**Visit note: injection moulding group, take-out robots**

The group runs several hundred moulding presses, builds its own end-of-arm tools and pays for every repair. It wants a small air-driven gripper with two swinging jaws that takes mouldings by their outside. It would buy about 1,000 a year and is aiming at a cost of €60 each.

**Parts**
- Round ones of 35 to 45 mm, lying either way, and flat-sided ones 20 to 40 mm wide.
- Up to 0.4 kg, at up to 100 °C. Visible faces must not be marked. Nothing is painted or glued afterwards.
- Each part is still on its core when gripped, so it must be taken where it stands and not pulled sideways.

**Grip and speed**
- At least 20 N from each side on a 40 mm round part at 6 bar. The supply can reach 8 bar.
- The robot accelerates at up to 10 m/s².
- Closed within 0.2 s.
- One air line per gripper. It must open by itself when vented. Dropping the part when the air fails is acceptable behind the guards.

**Room**
- The mould opens narrowly: at most 22 mm thick, 75 mm wide and 120 mm long in any jaw position, without the air fitting.
- At most 85 g, as one tool carries several.

**What it must fit**
- Their 10 mm round clamps, which are open at the back.
- Their adapter plates: two M5 screws 17 mm apart into the gripper, and one M6 screw right through it, on the centre line 29 mm further forward.
- An M5 push-in air fitting.
- A 4 mm round magnetic switch, used on some tools.

**Duty and upkeep**
- Eight million cycles. The gripper itself warms to 70 °C.
- Gripping surfaces wear first. The setter wants to change them at the press, by hand.

**Design reasoning**

**What the part asks of the grip**

The worst pull on the part is lifting while accelerating: 0.4 × (9.8 + 10) = 7.9 N. With two rubber faces and a friction of 0.5, each side must press with 7.9 N. The 20 N asked for leaves a factor of 2.5 on a mid-size part. An angular gripper loses force as it closes, so I must check the small parts too.

The core holds the moulding while the jaws close. If the jaws are tied together they pull the part to the gripper's centre, against the core. So each jaw gets its own drive, and both drives share one air chamber.

**Where the drive can go**

The obvious layout is one piston along the axis, pushing a wedge between the jaw tails. The wedge would have to run where the M6 screw passes. I could fork it round the screw, but it would still tie the jaws together. It loses on both counts.

Instead I bore straight across the body, 18.5 mm ahead of the mounting shoulder, and put two pistons in it back to back. Each pushes the tail of its own jaw outward. The centre line ahead of the bore stays free for the screw.

The pivots lie 36 mm ahead of the shoulder and 21.5 mm apart. The piston's arm shrinks from 20.3 mm open to 16.3 mm closed, because the contact wanders. The pad's arm grows from 36.5 to 39.5 mm. In mid swing a 13 mm bore gives 80 N at 6 bar. The spring takes 36.5 N on 6.4 mm, which leaves (80 × 18.5 − 36.5 × 6.4) / 38.4 = 32 N at the pad. I expect about 29 N after friction. A 40 mm round part lying along the jaws bears near the tips, on a lever of about 53 mm. That leaves (80 × 19.1 − 33 × 6.3) / 53 = 25 N, or about 21 N after friction. A 10 mm bore gives 47 N and, with the same spring, under 17 N at the pad, even before friction. A 12 mm bore gives 68 N, which does for a part lying across the jaws but leaves only about 18 N near the tips. A 14 mm bore would give a sixth more push than 13 mm, but with the same wall the body grows from 16 to 17 mm thick and gets heavier, and holding the part takes only 7.9 N. So I take 13 mm.

**Jaws that reach round a 45 mm part**

Straight arms from these pivots would have to splay by more than 20° to admit 45 mm, and pads at that angle would tend to push the part out forward. So I crank the arms outward, until the outer face of the plate is 22 mm outside its pivot. Open, the jaws lean inward by 1°, and they swing 17° to closed. The hollows of the pads then close to about 30 mm, so a 35 mm part is still squeezed.

The tail arches over the cylinder's wall and ends in a crown of 11.5 mm radius, which mostly rolls on the flat end of the piston. On acetal, with a modulus of 2.6 GPa and 7.25 mm of contact, 80 N gives a peak of just under 30 MPa.

At 8 bar a flat part at the tips loads the open jaw with (106 × 20.3 − 170) / 52 = 38 N. The weakest section of the plate's root is 7.85 × 3 mm, 32 mm behind that contact: 6 × 38 × 32 / (7.85 × 3²) = 103 MPa. The arch is 2.65 mm thick at its thinnest and sees much the same. I choose 7075-T6, which has more fatigue margin here than 6061. The notch at the root and the hard anodising eat into that margin, so I must still work out the jaw's fatigue before release.

The pin is loaded most when the jaws close on nothing at 8 bar. The closing stop then pushes back with (106 × 16.3 − 43 × 6.6) / 9 = 160 N, and with piston and spring the pin carries 106 + 43 + 160 = 309 N. On 3 × 7.25 mm that is 14 MPa. A greased, hard-anodised hole runs on a hardened dowel, which saves a bush in each jaw; its wear is to be tested. The jaw is symmetric about its middle plane, so one shape serves both sides.

**Opening with one air line**

A second air line is ruled out, so a spring opens the jaws. One spring for each piston would need end caps outside the bore. A single compression spring between the jaws, 6 mm ahead of the pivots, serves both. It has 1 mm wire, is 6 mm across and has 18 active coils, so its rate is about 4.5 N/mm. From 33.5 mm free to 27.3 mm fitted it gives 28 N, which pushes each piston home with 28 × 6.05 / 20.3 = 8 N. Closed, I expect 43 N at the spring and 15 to 17 N at each piston.

Its seats tilt as the jaws close, so it bows toward the shank. The channel through the body is 1.5 mm longer than wide for that reason, and the spring leans on it only with its middle, which stands still while both jaws move alike. The wire sees about 470 MPa open and 720 MPa closed, with perhaps 890 MPa where it bows. For eight million cycles I have it stress relieved and shot peened.

**Pistons and air**

The air enters an M5 port in the end of the shank and passes a 2.5 mm drilling to the middle of the bore. There a land 2 mm wide stops both pistons at home. The stroke is 5.5 mm. At full stroke the piston still has 6.4 mm of guided length, and the seal stays 2.7 mm inside the end of the bore. Closing, the jaw's heel meets a flank of the body, so the pistons never run out.

The pistons are acetal with 0.15 mm of clearance in the bore. Warmed by 50 °C they gain about 0.06 mm on the aluminium, so they stay free. Each carries a bought lip seal and a 6 × 3 mm magnet for the switch, which lies in a C-slot across the body. There is no cable in the gripper itself. As 13 mm is not a common cylinder bore, I settle the seal's supply before release.

**Pads the setter can pull off**

Bonded pads would mean a new jaw each time, and screws would put metal near the part. I mould four mushroom pegs onto each pad, and they snap through the plate. Silicone stands the 100 °C, and as nothing is painted afterwards its traces do no harm. Two shallow vees cross on the face, so a round part finds a hollow lying either way.

**Making a thousand a year for €60**

A die for the body at perhaps €15,000, spread over 3,000 pieces, adds €5 each, and bore, pin holes and threads would still be machined. So the body is turned and milled from 6061-T6 bar, with the cylinder bored directly into it. At 8 bar its 1.5 mm wall sees 0.8 × 6.5 / 1.5 = 3.5 MPa. Jaws are milled from flat bar, pistons turned from rod, pads compression moulded, and the spring coiled from steel wire. Pins, seals and magnets are bought.

**Putting it together**

1. Magnets and seals go into the pistons, and the greased pistons into the bore, with unlike magnet poles facing.
2. The pads snap onto the jaws.
3. The first jaw slides in from the side until its hub rests against the web and the rib behind it, which lines up its hole. Its pin is pressed down to a shoulder.
4. The spring passes through the body into that jaw, and the second jaw closes over it and takes its pin in the same way.

A 2 mm hole behind each pin lets a punch drive it out for a new seal.

**Check against the visit note**

- **Size:** met. It is 20 mm thick, 65 mm wide with the jaws open, and 107 mm long with them closed, when it is longest. The limits are 22, 75 and 120 mm.
- **Mass:** met by estimate. Adding up the pieces gives about 77 g of the 85 g allowed, which I specify. To be weighed.
- **Part range:** met, but narrowly for the largest. Lying across the jaws, round parts of 32 to 45 mm sit in the hollows, the largest just clear of the body's nose; the tips take flat ones of 18 to 45 mm. A 45 mm round part entering head-on has less than 1 mm each side, so it is better approached from the side. I ask the group whether the mould opens far enough for that.
- **20 N on a 40 mm part:** met by calculation for a part lying across the jaws, which gets about 29 N. Not shown for one lying along them: it bears near the tips, and the 21 N I expect there rests on guessed friction. Both are to be measured. If friction takes more than 5 of the 25 N, the bore must grow to 14 mm and the body to 17 mm.
- **0.4 kg at 10 m/s²:** to be tested. The worst case is a narrow flat part at the tips, where each pad presses with only about 16 N against the 7.9 N needed at a friction of 0.5.
- **Taken where it stands:** to be tested. The jaws are not linked, so each stops where it meets the part. But the first to touch pushes alone for a moment, and on an off-centre part one jaw presses up to (80 × 20.3 − 28 × 6.05) / 36.5 − (80 × 16.3 − 43 × 6.6) / 39.5 = 14 N harder, or 18 N at 8 bar; the core must bear that. Off the core, a held part can be pushed sideways by several millimetres, so hard accelerations should not run along the jaws' travel. The visit note sets no such limit, and linked jaws would pull on the core, so I ask the group: can its robots keep to that, and can its cores bear the uneven push?
- **Closing in 0.2 s:** to be tested. At 60 mm/s the stroke takes 0.09 s.
- **One air line, opening when vented:** one line is met, the opening is to be tested. I expect the seal to drag 2 N, but 6.5 N after a rest, against a push of about 32 × 6.2 / 19.6 = 10 N from the spring on the largest parts. Pivot friction takes some of that, so I measure the drag on the first lot.
- **8 bar:** met for strength by calculation, with 103 MPa at the root of the jaw's plate and 14 MPa on the pin, where 7075-T6 yields at about 500 MPa, and 3.5 MPa in the cylinder's wall, where 6061-T6 yields at about 275 MPa. Leak test on each piece.
- **Eight million cycles:** to be tested, once the jaw's fatigue is worked out; the bowed spring is the piece to watch, and the pivot holes for wear.
- **70 °C:** met for piston clearance, as 0.09 of the 0.15 mm remains. Seal and grease to be tested.
- **Clamp, plates, fitting:** met, with a 10 mm h9 shank, two M5 threads 17 mm apart, a 6.6 mm hole for the M6 screw 29 mm further forward, and an M5 port. Switch: the 4.2 mm slot fits, the switching point is to be tested.
- **Pads by hand:** to be tested; the snap pegs need no tool. Silicone stands parts at 100 °C, but marking is to be tested.
- **€60:** not costed; quotes for the machined pieces must settle it before release. Bar stock, one jaw shape, one spring, no bushes and no separate cylinder serve it.

design.py (build123d, millimetres) builds the pieces and their assembly, and ends with product, the parts list, where each made piece names the folder of its shop programs. Its other words: bodies: what moves as one, the first standing still; joins: how the copies of a body hold; joints: a tree, each at 0 in the pose drawn; stops: copies that meet at the end of a range; followers: pushed along until they touch; springs: their two ends; order: each copy with the way it comes from, and how far; show: about six seconds of the product at work; stands: false if it is held, hung or bolted down; mounted: what a wall, door or bench holds; part_of: the larger machine; yearly: how many are made in a year; spec: the ratings, loads, sizes and flows of such a product; drives: what moves each axis; tools: tool points with their payload.

FILE: design.py
"""Angular pneumatic two-jaw gripper, size 45: air closes it, a spring opens it."""

import math

from build123d import *


# Body: origin in the middle of the shoulder, the shank toward +x
BODY_D = 31.5
BODY_T = 16  # across the two flats
BODY_L = 48.5
NOSE_R = 32
EDGE = 0.3  # chamfer of edges and hole mouths
FLAT_W = 26.8  # width of a flat between its chamfers
SHANK_D = 10  # h9, for the 10 mm clamps of end-of-arm tooling
SHANK_L = 15.5
SHANK_ROOT_R = 0.4
SHANK_CHAMFER = 0.4
MOUNT_D = 5  # two M5 threads
MOUNT_THREAD_PITCH = 0.8
MOUNT_MOUTH_D = 5.3
MOUNT_X = -4
MOUNT_PITCH = 17
BOLT_D = 6.6  # clearance for an M6 mounting screw
BOLT_X = -33
SENSOR_X = -10  # C-slot for a 4 mm round magnetic switch; the switch is an accessory
SENSOR_Z = 6
SENSOR_D = 4.2
SENSOR_NECK = 3.5
SENSOR_DEPTH = 4.2
SENSOR_FLOOR_R = 1
PIVOT_X = -36
PIVOT_Y = 10.75
PIN_HOLE_D = 2.98  # reamed down to a shoulder, a press fit on the m6 pin
KNOCK_OUT_D = 2  # through the shoulder: vents the hole, and lets a punch drive the pin out

# Cylinder and air way
BORE_X = -18.5
MOUTH_D = 14
MOUTH_Y = 14  # where the mouth's lead-in begins
LEAD_IN = 30  # degrees, lets the seal's lip in unharmed
BORE_D = 13  # H8 before anodising
LAND_Y = 1  # half width of the land on which the pistons bottom
LAND_D = 8  # hole that joins the two chambers
PORT_D = 5  # M5 air port for a push-in fitting with a face seal
PORT_PITCH = 0.8
PORT_THREAD_L = 7
PORT_DRILL_L = 12
AIR_D = 2.5  # drilling from the port to the land
DRILL_POINT = 140

# Jaw slots: their floors are given by their distance from the centre line
SLOT_W = 8
SLOT_R = 3  # corners that the end mill leaves
WALL_Y = 14.5  # top of the cylinder's wall, under the arch of the tail
WALL_X = -28
HUB_GAP = 0.15  # to the web and to the rib; pushed against both, a jaw takes its pin
RIB_Y = 12  # top of the rib behind the hub
RELIEF_W = 3  # each side of the rib, clears the hub's edges
STOP_Y = 8.5  # the closing stop
STOP_X = -44.5
WEB_END_X = -46.5

# Jaw: origin on the pivot, plate parallel to x
TOE = 1  # degrees by which the open jaws lean inward
SWING = 17  # degrees from open to closed
ARM_T = SLOT_W - 0.15  # runs between the cheeks, with room for both anodic coats
PIVOT_HOLE_D = 3.08  # reamed, then hard anodised to 3.05: a greased running fit
PLATE_X = -21  # the plate's end next to the crank
PLATE_L = 30.5
PLATE_W = 20
PLATE_T = 3
PLATE_Y = 22  # outer face
PLATE_ROOT_R = 1.5
NECK_X = -16.5  # the arm's chamfers run out here
HUB_R = 4.5
HUB_BLEND_R = 3
BACK = [(-12.4, PLATE_Y, 6), (-7.7, 6.8, 11), (9.5, 9.2, 14)]  # crank, waist and arch: x, y, radius
CRANK = [(-17, PLATE_Y - PLATE_T, 3), (-13.2, 3.1, 4)]  # the crank's inner side: x, y, radius
HEEL_L = 10  # the heel is the flat that meets the closing stop
HEEL_R = 1
ARCH_Y = 5.5  # underside of the tail, where it clears the cylinder's wall
ARCH_X = 12.2  # where the underside turns down into the bore
ARCH_R = (3, 5)
TAIL_X = 21.8
TAIL_Y = 3.3
TAIL_FLAT = 2.5
TAIL_BEND_R = 4.5
TAIL_TIP_R = 0.8
CAM_X = 20.5  # centre of the crown that rolls on the piston
CAM_R = 11.5  # keeps the contact on the acetal under 30 MPa at the rated pressure
CAM_ARC = 24  # degrees of crown, toward the pivot
KNEE_X = 14.5  # between the crown and the arch
KNEE_R = 3

# Pad: origin in the middle of its back, gripping face toward +z
PAD_L = 31
PAD_W = PLATE_W
PAD_T = 5.5  # at the four corners
PAD_VALLEY = 2.9  # at the bottom of the two crossing vees
VEE_L = 24
VEE_W = 18
VEE_ROOT_R = 4
VEE_CREST_R = 16
PAD_CORNER_R = 0.8
PAD_EDGE_R = 0.4
STUD_R = 0.4
STUD_H = 0.25
STUD_PITCH = (2, 1.7)
STUD_COUNT = (14, 11)
PEG_PITCH = (13.5, 11)
PEG_D = 3.5
PEG_HEAD_D = 4.7
PEG_RIM = 0.3
PEG_TIP_D = 2.8
PEG_L = 3.3
RECESS_D = 5.5
RECESS_DEPTH = 1.5

# Piston: origin on its inner face
PISTON_D = BORE_D - 0.15  # slides in the bore, and is still free at 80 degrees C
PISTON_L = 9
PISTON_CHAMFER = 0.3
FLANGE_T = 1.5  # between the inner face and the seal's groove
GROOVE_D = 10  # for a pneumatic lip seal 10 x 13 x 2.1
GROOVE_W = 2.5
MAGNET_D = 6  # works the switch in the C-slot
MAGNET_L = 3
MAGNET_CHAMFER = 0.2
MAGNET_SUNK = 1.5  # under the inner face
MAGNET_SEAT_D = 5.92  # a cold press fit; blind, so no air passes the seal
MAGNET_LEAD = 0.5  # length of the seat's lead-in

# Lip seal: the air presses its lips on; vented and greased it drags about 2 N, and 6.5 N after a rest
SEAL_H = 2.1  # drawn as fitted; free, each lip stands out 0.2
SEAL_HEEL = 1.2  # width of its back
SEAL_LIP_T = 0.4

# Opening spring
SPRING_ARM = 6  # ahead of the pivot
SPRING_SEAT_Y = 3  # floor of the pocket in the jaw
SPRING_HOLE_D = 6.3  # the pockets, and the width of the channel through the web
SPRING_BOW = 1.5
SPRING_D = 6
SPRING_WIRE = 1
SPRING_COILS = 18
SPRING_FREE = 33.5  # 28 N with the jaws open and 43 N closed, which push each piston home with 8 and 15 N

# Pivot pin: ISO 8734, 3 m6 x 14
PIN_D = 3
PIN_L = 14
PIN_LEAD = 0.5
PIN_SUNK = 0.7  # gives the pin a good hold in both cheeks

# Ratings
RATED_BAR = 6
MOST_BAR = 8
PAD_NEWTONS = 20  # rated grip of each pad in mid swing; after spring and friction the rated pressure gives 36 open, 29 in mid swing and 22 closed


def turned(point, degrees):
    """A point of the jaw after a turn about the pivot; positive closes."""
    return Vector(*point).rotate(Axis.Z, degrees)


MID = PLATE_W / 2  # height of the middle plane
NOSE_X = NOSE_R - BODY_L  # centre of the nose's arch
PAD_X = PLATE_X - PLATE_L / 2
WEB_Y = PIVOT_Y - HUB_R - HUB_GAP
RIB_X = PIVOT_X + HUB_R + HUB_GAP
RELIEF_X = WALL_X - SLOT_R  # centre of a relief's round end
PIN_Z = BODY_T / 2 - PIN_SUNK - PIN_L  # the shoulder on which a pin stops
SPRING_X = PIVOT_X - SPRING_ARM
SPRING_SEAT = Vector(PIVOT_X, PIVOT_Y) + turned((-SPRING_ARM, SPRING_SEAT_Y), TOE)
SPRING_FITTED = 2 * SPRING_SEAT.Y
CAM_Y = (LAND_Y + PISTON_L + CAM_R - PIVOT_Y - CAM_X * math.sin(math.radians(TOE))) / math.cos(math.radians(TOE))
STROKE = turned((CAM_X, CAM_Y), TOE + SWING).Y - turned((CAM_X, CAM_Y), TOE).Y
LEAD_IN_L = (MOUTH_D - BORE_D) / 2 / math.tan(math.radians(LEAD_IN))
PEGS = [(i * PEG_PITCH[0] / 2, j * PEG_PITCH[1] / 2) for i, j in ((-1, -1), (1, -1), (1, 1), (-1, 1))]
MOUNTS = [(MOUNT_X, s * MOUNT_PITCH / 2) for s in (1, -1)]
PIVOTS = [(PIVOT_X, s * PIVOT_Y) for s in (1, -1)]
THROUGH_HOLES = [(MOUNT_D, MOUNT_MOUTH_D, MOUNTS), (BOLT_D, BOLT_D + 2 * EDGE, [(BOLT_X, 0)])]  # size, mouth, places
PIN_MOUTH_D = PIN_HOLE_D + 2 * EDGE
MAGNET_MOUTH_D = MAGNET_SEAT_D + 2 * MAGNET_LEAD * math.tan(math.radians(LEAD_IN))
ON_BASE = (Align.CENTER, Align.CENTER, Align.MIN)


def round_corners(sketch, corners):
    """Rounds the corner of the sketch that lies nearest to each x, y, radius."""
    for x, y, radius in corners:
        fillet(sketch.vertices().sort_by_distance((x, y, 0))[0], radius)


def side_plane(side, y):
    """A plane parallel to the body's centre plane, y out on that side and facing outward."""
    return Plane(origin=(0, side * y, 0), x_dir=(1, 0, 0), z_dir=(0, side, 0))


def make_body():
    half, radius, shank = BODY_T / 2, BODY_D / 2, SHANK_D / 2
    with BuildPart() as body:
        # turned blank
        with BuildSketch():
            Polygon((-BODY_L - 1, 0), (0, 0), (0, radius - EDGE), (-EDGE, radius), (-BODY_L - 1, radius), align=None)
        revolve(axis=Axis.X)
        # two flats with chamfered edges
        with BuildSketch(Plane.YZ) as flats:
            Rectangle(FLAT_W + BODY_T / 2, BODY_T)
            chamfer(flats.vertices(), BODY_T / 4)
        extrude(amount=2 * BODY_L, both=True, mode=Mode.INTERSECT)
        # arched nose
        with BuildPart(mode=Mode.INTERSECT) as nose:
            with Locations((NOSE_X, 0)):
                Cylinder(NOSE_R, BODY_T)
            chamfer(nose.edges().filter_by(GeomType.CIRCLE), EDGE)
        # shank
        with BuildSketch():
            Polygon((0, 0), (SHANK_L, 0), (SHANK_L, shank - SHANK_CHAMFER), (SHANK_L - SHANK_CHAMFER, shank), (0, shank), align=None)
        revolve(axis=Axis.X)
        fillet(body.edges().filter_by(GeomType.CIRCLE).sort_by_distance((0, 0, 0))[0], SHANK_ROOT_R)
        for side in (1, -1):
            # jaw slot: over the cylinder's wall, over the rib, round the hub, over the stop, and past the web's end
            front = -BODY_L - SLOT_W
            for floor, x0, x1 in ((WALL_Y, PIVOT_X, BORE_X), (RIB_Y, STOP_X, WALL_X), (WEB_Y, STOP_X, RIB_X), (STOP_Y, front, RIB_X), (0, front, WEB_END_X)):
                with BuildSketch(side_plane(side, floor)):
                    with Locations(((x0 + x1) / 2, 0)):
                        RectangleRounded(x1 - x0, SLOT_W, SLOT_R)
                extrude(amount=radius, mode=Mode.SUBTRACT)
            # reliefs beside the rib
            with BuildSketch(side_plane(side, WEB_Y)):
                with Locations(*[((PIVOT_X + RELIEF_X) / 2, s * (SLOT_W - RELIEF_W) / 2) for s in (1, -1)]):
                    SlotCenterToCenter(RELIEF_X - PIVOT_X, RELIEF_W)
            extrude(amount=radius, mode=Mode.SUBTRACT)
            # chamfer of the spring's channel, at the end toward which the spring bows
            with Locations(side_plane(side, WEB_Y - EDGE) * Location((SPRING_X + SPRING_BOW, 0))):
                Cone(SPRING_HOLE_D / 2, SPRING_HOLE_D / 2 + EDGE, EDGE, align=ON_BASE, mode=Mode.SUBTRACT)
            # cylinder bore with its lead-in and mouth
            with BuildSketch():
                with Locations((BORE_X, 0)):
                    Polygon(*[(r, side * y) for r, y in ((0, 0), (LAND_D / 2, 0), (LAND_D / 2, LAND_Y), (BORE_D / 2, LAND_Y), (BORE_D / 2, MOUTH_Y - LEAD_IN_L),
                                                         (MOUTH_D / 2, MOUTH_Y), (MOUTH_D / 2, BODY_D), (0, BODY_D))[::side]], align=None)
            revolve(axis=Axis((BORE_X, 0, 0), (0, 1, 0)), mode=Mode.SUBTRACT)
        # spring channel, sensor slot, and the chamfers between flats and shoulder
        with BuildSketch(Plane.XZ):
            with Locations((SPRING_X + SPRING_BOW / 2, 0)):
                SlotCenterToCenter(SPRING_BOW, SPRING_HOLE_D)
            with Locations((SENSOR_X, SENSOR_Z)):
                Circle(SENSOR_D / 2)
            with Locations((SENSOR_X, half)):
                RectangleRounded(SENSOR_NECK, 2 * SENSOR_DEPTH, SENSOR_FLOOR_R)
            with Locations((0, half), (0, -half)):
                RegularPolygon(EDGE, 4)
        extrude(amount=BODY_D, both=True, mode=Mode.SUBTRACT)
        # air port and the drilling to the land
        core = (PORT_D - PORT_PITCH) / 2
        point = (core - AIR_D / 2) / math.tan(math.radians(DRILL_POINT / 2))
        with BuildSketch():
            Polygon((BORE_X, 0), (SHANK_L, 0), (SHANK_L, PORT_D / 2), (SHANK_L - PORT_THREAD_L, PORT_D / 2), (SHANK_L - PORT_THREAD_L, core),
                    (SHANK_L - PORT_DRILL_L, core), (SHANK_L - PORT_DRILL_L - point, AIR_D / 2), (BORE_X, AIR_D / 2), align=None)
        revolve(axis=Axis.X, mode=Mode.SUBTRACT)
        # mounting threads and bolt hole, chamfered on both flats
        for d, mouth, places in THROUGH_HOLES:
            for face in (Plane.XY.offset(half), Plane.XY.reverse().offset(half)):
                with Locations(*[Plane(origin=(x, y, face.origin.Z), z_dir=face.z_dir) for x, y in places]):
                    CounterSinkHole(d / 2, mouth / 2, depth=half, counter_sink_angle=90)
        # pin holes, each with its shoulder
        with Locations(*[(x, y, half) for x, y in PIVOTS]):
            CounterSinkHole(PIN_HOLE_D / 2, PIN_MOUTH_D / 2, depth=half - PIN_Z, counter_sink_angle=90)
            Hole(KNOCK_OUT_D / 2)
    return body.part


def jaw_outline():
    """The jaw seen along its pivot."""
    tip = PLATE_X - PLATE_L
    heel = [turned((x, STOP_Y - PIVOT_Y), -TOE - SWING) for x in (-HEEL_L, 0)]
    crown = Vector(CAM_X - CAM_R * math.tan(math.radians(CAM_ARC / 2)), CAM_Y - CAM_R)
    knee = crown.Y + (crown.X - KNEE_X) * math.tan(math.radians(CAM_ARC))
    corners = [
        (tip, PLATE_Y, 0), (tip, PLATE_Y - PLATE_T, 0), *CRANK,
        (heel[0].X, heel[0].Y, HEEL_R), (heel[1].X, heel[1].Y, 0), (HUB_R, 0, 0),
        (HUB_R, ARCH_Y, ARCH_R[0]), (ARCH_X, ARCH_Y, ARCH_R[1]), (KNEE_X, knee, KNEE_R), (crown.X, crown.Y, CAM_R),
        (TAIL_X, crown.Y, TAIL_TIP_R), (TAIL_X, TAIL_Y, TAIL_TIP_R), (TAIL_X - TAIL_FLAT, TAIL_Y, TAIL_BEND_R),
        *BACK[::-1]]
    with BuildSketch() as outline:
        Polygon(*[c[:2] for c in corners], align=None)
        Circle(HUB_R)
        round_corners(outline, [c for c in corners if c[2]] + [(-HUB_R, 0, HUB_BLEND_R)])
    return outline.sketch


def make_jaw():
    outline = jaw_outline()
    with BuildPart() as jaw:
        # plate, thinned to the arm at its root
        extrude(outline, amount=PLATE_W / 2, both=True)
        split(bisect_by=Plane.YZ.offset(NECK_X), keep=Keep.BOTTOM)
        with BuildSketch(Plane.XZ):
            with Locations(*[(PLATE_X + PLATE_L / 2, s * (ARM_T + PLATE_W) / 2) for s in (1, -1)]):
                RectangleRounded(PLATE_L, PLATE_W, PLATE_ROOT_R)
        extrude(amount=2 * PLATE_Y, both=True, mode=Mode.SUBTRACT)
        # arm, whose chamfers lead it in between the cheeks
        with BuildPart() as arm:
            extrude(outline, amount=ARM_T / 2, both=True)
            chamfer(arm.faces().filter_by(Plane.XY).edges(), EDGE)
        # pivot hole
        with Locations(Plane.XY.offset(ARM_T / 2), Plane.XY.reverse().offset(ARM_T / 2)):
            CounterSinkHole(PIVOT_HOLE_D / 2, PIVOT_HOLE_D / 2 + EDGE, depth=ARM_T / 2, counter_sink_angle=90)
        # spring pocket
        with Locations(Plane(origin=(-SPRING_ARM, SPRING_SEAT_Y, 0), z_dir=(0, -1, 0))):
            Cylinder(SPRING_HOLE_D / 2, 2 * HUB_R, align=ON_BASE, mode=Mode.SUBTRACT)
        # peg holes: recessed outside, with a lead-in on the pad's side
        with Locations(*[Plane(origin=(PAD_X + x, PLATE_Y, z), z_dir=(0, 1, 0)) for x, z in PEGS]):
            CounterBoreHole(PEG_D / 2, RECESS_D / 2, RECESS_DEPTH, depth=PLATE_T)
        with Locations(*[Plane(origin=(PAD_X + x, PLATE_Y - PLATE_T, z), z_dir=(0, -1, 0)) for x, z in PEGS]):
            CounterSinkHole(PEG_D / 2, PEG_D / 2 + EDGE, depth=PLATE_T, counter_sink_angle=90)
    return jaw.part


def pad_section(length, vee):
    """A section of the pad with one vee."""
    with BuildSketch() as section:
        Polygon((-length / 2, 0), (length / 2, 0), (length / 2, PAD_T), (vee / 2, PAD_T), (0, PAD_VALLEY), (-vee / 2, PAD_T), (-length / 2, PAD_T), align=None)
        round_corners(section, [(0, PAD_VALLEY, VEE_ROOT_R), *[(s * vee / 2, PAD_T, VEE_CREST_R) for s in (1, -1)]])
    return section.sketch


def make_pad():
    with BuildPart() as pad:
        with BuildSketch():
            RectangleRounded(PAD_L, PAD_W, PAD_CORNER_R)
        extrude(amount=PAD_T + 1)
        # two crossing vees
        extrude(Plane.XZ * pad_section(PAD_L + 4, VEE_L), amount=PAD_W, both=True, mode=Mode.INTERSECT)
        extrude(Plane.YZ * pad_section(PAD_W + 4, VEE_W), amount=PAD_L, both=True, mode=Mode.INTERSECT)
        rim = [edge for edge in pad.edges() if edge.bounding_box().min.Z > 1 and max(abs(edge.center().X) - PAD_L / 2, abs(edge.center().Y) - PAD_W / 2) > -PAD_EDGE_R]
        fillet(rim, PAD_EDGE_R)
        # studs stand on the hollowed face
        spots = [spot.position for spot in GridLocations(*STUD_PITCH, *STUD_COUNT).local_locations]
        tops = [max(point.Z for point, _ in pad.part.find_intersection_points(Axis(spot, (0, 0, 1)))) for spot in spots]
        with Locations(*[(spot.X, spot.Y, top + STUD_H - STUD_R) for spot, top in zip(spots, tops)]):
            Sphere(STUD_R)
        # four mushroom pegs
        neck = PLATE_T - RECESS_DEPTH
        for x, y in PEGS:
            with BuildSketch(Plane(origin=(x, y, 0), x_dir=(1, 0, 0), z_dir=(0, 1, 0))):
                Polygon((0, 0), (PEG_D / 2, 0), (PEG_D / 2, neck), (PEG_HEAD_D / 2, neck), (PEG_HEAD_D / 2, neck + PEG_RIM), (PEG_TIP_D / 2, PEG_L), (0, PEG_L), align=None)
            revolve(axis=Axis((x, y, 0), (0, 0, 1)))
    return pad.part


def make_piston():
    with BuildPart() as piston:
        Cylinder(PISTON_D / 2, PISTON_L, align=ON_BASE)
        chamfer(piston.edges().filter_by(GeomType.CIRCLE), PISTON_CHAMFER)
        # seal groove
        with BuildSketch(Plane.XY.offset(FLANGE_T)):
            Circle(BORE_D)
            Circle(GROOVE_D / 2, mode=Mode.SUBTRACT)
        extrude(amount=GROOVE_W, mode=Mode.SUBTRACT)
        # magnet seat with its lead-in
        Cylinder(MAGNET_SEAT_D / 2, MAGNET_SUNK + MAGNET_L, align=ON_BASE, mode=Mode.SUBTRACT)
        Cone(MAGNET_MOUTH_D / 2, MAGNET_SEAT_D / 2, MAGNET_LEAD, align=ON_BASE, mode=Mode.SUBTRACT)
    return piston.part


def make_spring():
    with BuildPart() as spring:
        with BuildSketch():
            Circle(SPRING_D / 2)
            Circle(SPRING_D / 2 - SPRING_WIRE, mode=Mode.SUBTRACT)
        extrude(amount=SPRING_FITTED)
    return spring.part


def make_pivot_pin():
    with BuildPart() as pin:
        with Locations((0, 0, PIN_LEAD)):
            Cylinder(PIN_D / 2, PIN_L - PIN_LEAD, align=ON_BASE)
        fillet(pin.edges().sort_by(Axis.Z)[-1], 0.08 * PIN_D)
        Cone(PIN_D / 2 - PIN_LEAD * math.tan(math.radians(15)), PIN_D / 2, PIN_LEAD, align=ON_BASE)
    return pin.part


def make_lip_seal():
    """Its back lies on z = 0, and its lips open toward -z."""
    middle, lip, heel = (BORE_D + GROOVE_D) / 4, (BORE_D - GROOVE_D) / 4, SEAL_HEEL / 2
    flank = [(heel, 0), (heel, -SEAL_H / 2), (lip, SEAL_LIP_T - SEAL_H), (lip - SEAL_LIP_T, -SEAL_H)]
    with BuildPart() as seal:
        with BuildSketch(Plane.XZ):
            Polygon(*[(middle - r, z) for r, z in flank], (middle, -SEAL_H / 2), *[(middle + r, z) for r, z in flank[::-1]], align=None)
        revolve(axis=Axis.Z)
    return seal.part


def make_magnet():
    with BuildPart() as magnet:
        Cylinder(MAGNET_D / 2, MAGNET_L, align=ON_BASE)
        chamfer(magnet.edges().filter_by(GeomType.CIRCLE), MAGNET_CHAMFER)
    return magnet.part


# The second side is the first turned over about the shank's axis.
CENTRE = Location((0, 0, MID))
SIDES = [CENTRE, CENTRE * Rotation(180, 0, 0)]
JAW_AT = Location((PIVOT_X, PIVOT_Y, 0), (0, 0, TOE))
PAD_AT = JAW_AT * Location((PAD_X, PLATE_Y - PLATE_T, 0), (90, 0, 0))
PISTON_AT = Location((BORE_X, LAND_Y, 0), (-90, 0, 0))
GRIP = (CENTRE * PAD_AT * Location((0, 0, PAD_VALLEY))).position

if __name__ == "__main__":
    body, jaw, pad, piston, spring = make_body(), make_jaw(), make_pad(), make_piston(), make_spring()
    pin, seal, magnet = make_pivot_pin(), make_lip_seal(), make_magnet()
    assembly = Compound(children=[
        CENTRE * body,  # Body-1
        *[side * JAW_AT * jaw for side in SIDES],  # Jaw
        *[side * PAD_AT * pad for side in SIDES],  # Pad
        *[CENTRE * Location((x, y, PIN_Z)) * pin for x, y in PIVOTS],  # Pivot pin
        *[side * PISTON_AT * piston for side in SIDES],  # Piston
        *[side * PISTON_AT * Location((0, 0, FLANGE_T + GROOVE_W)) * seal for side in SIDES],  # Lip seal
        *[side * PISTON_AT * Location((0, 0, MAGNET_SUNK)) * magnet for side in SIDES],  # Magnet
        Location((SPRING_SEAT.X, -SPRING_SEAT.Y, MID), (-90, 0, 0)) * spring,  # Opening spring-1
    ])

NEWTONS_PER_BAR = math.pi * BORE_D ** 2 / 4 / 10
BOTH = ((1, "A", 1), (2, "B", -1))  # copy number, letter, side

product = {
    "name": "Angular pneumatic two-jaw gripper, size 45",
    "yearly": 1000,
    "pieces": {
        "Body": {"folder": "body", "material": "aluminium 6061-T6", "finish": "#2e2d32 anodised"},
        "Jaw": {"folder": "jaw", "material": "aluminium 7075-T6", "finish": "#2e2d32 anodised"},
        "Pad": {"folder": "pad", "material": "silicone", "finish": "#1868d4 rubber"},
        "Piston": {"folder": "piston", "material": "acetal (POM)", "finish": "black plastic"},
        "Opening spring": {"folder": "opening_spring", "material": "spring steel", "finish": "steel"},
        "Pivot pin": {"bought": "hardened dowel pin 3 m6 x 14, steel, ISO 8734", "material": "hardened steel, 60 HRC", "finish": "#dcdcdc polished steel", "grams": 0.78},
        "Lip seal": {"bought": "pneumatic piston lip seal 10 x 13 x 2.1, NBR u-cup, 10 bar", "material": "rubber NBR", "finish": "black rubber", "grams": 0.1},
        "Magnet": {"bought": "MAGNET 6x3"},
    },
    "bodies": {
        "frame": ["Body-1", "Pivot pin-1", "Pivot pin-2", "Opening spring-1"],  # the spring floats between the jaws and the body only guides it
        **{f"jaw {k}": [f"Jaw-{n}", f"Pad-{n}"] for n, k, s in BOTH},
        **{f"piston {k}": [f"Piston-{n}", f"Lip seal-{n}", f"Magnet-{n}"] for n, k, s in BOTH},
    },
    "joins": [join for n, k, s in BOTH for join in (
        [f"Pivot pin-{n}", "Body-1", "press"], [f"Pad-{n}", f"Jaw-{n}", "snap"], [f"Magnet-{n}", f"Piston-{n}", "press"])],
    "joints": [
        *[{"name": f"piston {k}", "type": "slide", "on": "frame", "moves": f"piston {k}", "at": [BORE_X, s * LAND_Y, MID], "axis": [0, s, 0], "range": [0, STROKE]} for n, k, s in BOTH],
        *[{"name": f"jaw {k}", "type": "hinge", "on": "frame", "moves": f"jaw {k}", "at": [PIVOT_X, s * PIVOT_Y, MID], "axis": [0, 0, s], "range": [0, SWING]} for n, k, s in BOTH],
    ],
    "followers": [{"joint": f"jaw {k}", "between": [f"Jaw-{n}", f"Piston-{n}"], "toward": -1} for n, k, s in BOTH],
    "stops": [stop for n, k, s in BOTH for stop in (
        {"joint": f"piston {k}", "at": 0, "between": [f"Piston-{n}", "Body-1"]},
        {"joint": f"jaw {k}", "at": SWING, "between": [f"Jaw-{n}", "Body-1"]})],
    "springs": [{"copy": "Opening spring-1", "from": ["jaw B", [SPRING_SEAT.X, -SPRING_SEAT.Y, MID]], "to": ["jaw A", [SPRING_SEAT.X, SPRING_SEAT.Y, MID]]}],
    # Supply: filtered air at 6 bar (8 at most) from the robot's 3/2 valve, through the M5 port and the drilling to both pistons; it vents the same way.
    # There is nothing electric, so there are no cables.
    # The two drives share one chamber and one valve, and only push: the spring brings them back
    "drives": [{"joint": f"piston {k}", "by": ["Body-1", f"Piston-{n}"], "rated": round(RATED_BAR * NEWTONS_PER_BAR, 1), "peak": round(MOST_BAR * NEWTONS_PER_BAR, 1), "speed": 60, "brake": False} for n, k, s in BOTH],
    "tools": [{"on": "Pad-1", "at": list(GRIP), "payload_kg": 0.4}],  # the part is held between both pads, and each bears half
    # Greased for life at assembly with NLGI 2 pneumatic grease: bores, seals, the pistons' faces, the jaws' crowns and pivot holes, and the spring.
    # The magnets go in with unlike poles facing. Each jaw is pushed against the web and the rib while its pin is pressed down to the shoulder.
    "order": [
        {"put": ["Body-1"]},
        *[step for n, k, s in BOTH for step in (
            {"group": f"piston {k}", "steps": [
                {"put": [f"Piston-{n}"]},
                {"put": [f"Magnet-{n}"], "from": [0, -s, 0], "travel": 8},
                {"put": [f"Lip seal-{n}"], "from": [0, -s, 0], "travel": 8}]},
            {"put": [f"@piston {k}"], "from": [0, s, 0], "travel": 20},
            {"group": f"jaw {k}", "steps": [
                {"put": [f"Jaw-{n}"]},
                {"put": [f"Pad-{n}"], "from": [0, -s, 0], "travel": 8}]})],
        {"put": ["@jaw A"], "from": [0, 1, 0], "travel": 20},
        {"put": ["Pivot pin-1"], "from": [0, 0, 1], "travel": 20},
        {"put": ["Opening spring-1"], "from": [0, -1, 0], "travel": 35},
        {"put": ["@jaw B"], "from": [0, -1, 0], "travel": 20},
        {"put": ["Pivot pin-2"], "from": [0, 0, 1], "travel": 20},
    ],
    "show": [
        {"move": {"piston A": STROKE, "piston B": STROKE}, "seconds": 1.2},
        {"move": {"piston A": STROKE, "piston B": STROKE}, "seconds": 0.8},
        {"move": {"piston A": 0, "piston B": 0}, "seconds": 1.2},
        {"move": {"piston A": STROKE, "piston B": STROKE}, "seconds": 0.8},
        {"move": {"piston A": STROKE, "piston B": STROKE}, "seconds": 1},
        {"move": {"piston A": 0, "piston B": 0}, "seconds": 1},
    ],
    "stands": False,
    "mounted": ["Body-1"],
    "part_of": "end-of-arm tool of a take-out robot",
    "spec": {
        "size": [104, 65, 20],
        "grams": 77,
        "mates": [["Body-1", "M5"]],
        "loads": [{"in": "Body-1", "bar": MOST_BAR}],
        "flows": [{"of": "air", "bar": MOST_BAR, "in": [SHANK_L - 1, 0, MID], "out": [BORE_X, 0, MID], "bore": 2}],  # "out" is the closed chamber between the pistons, which vents back through the port
        "work": [{"drive": f"piston {k}", "by": "fluid", "out": f"jaw {k}", "travel": SWING, "newtons": PAD_NEWTONS * -PAD_X, "rated": RATED_BAR * NEWTONS_PER_BAR} for n, k, s in BOTH],
    },
}
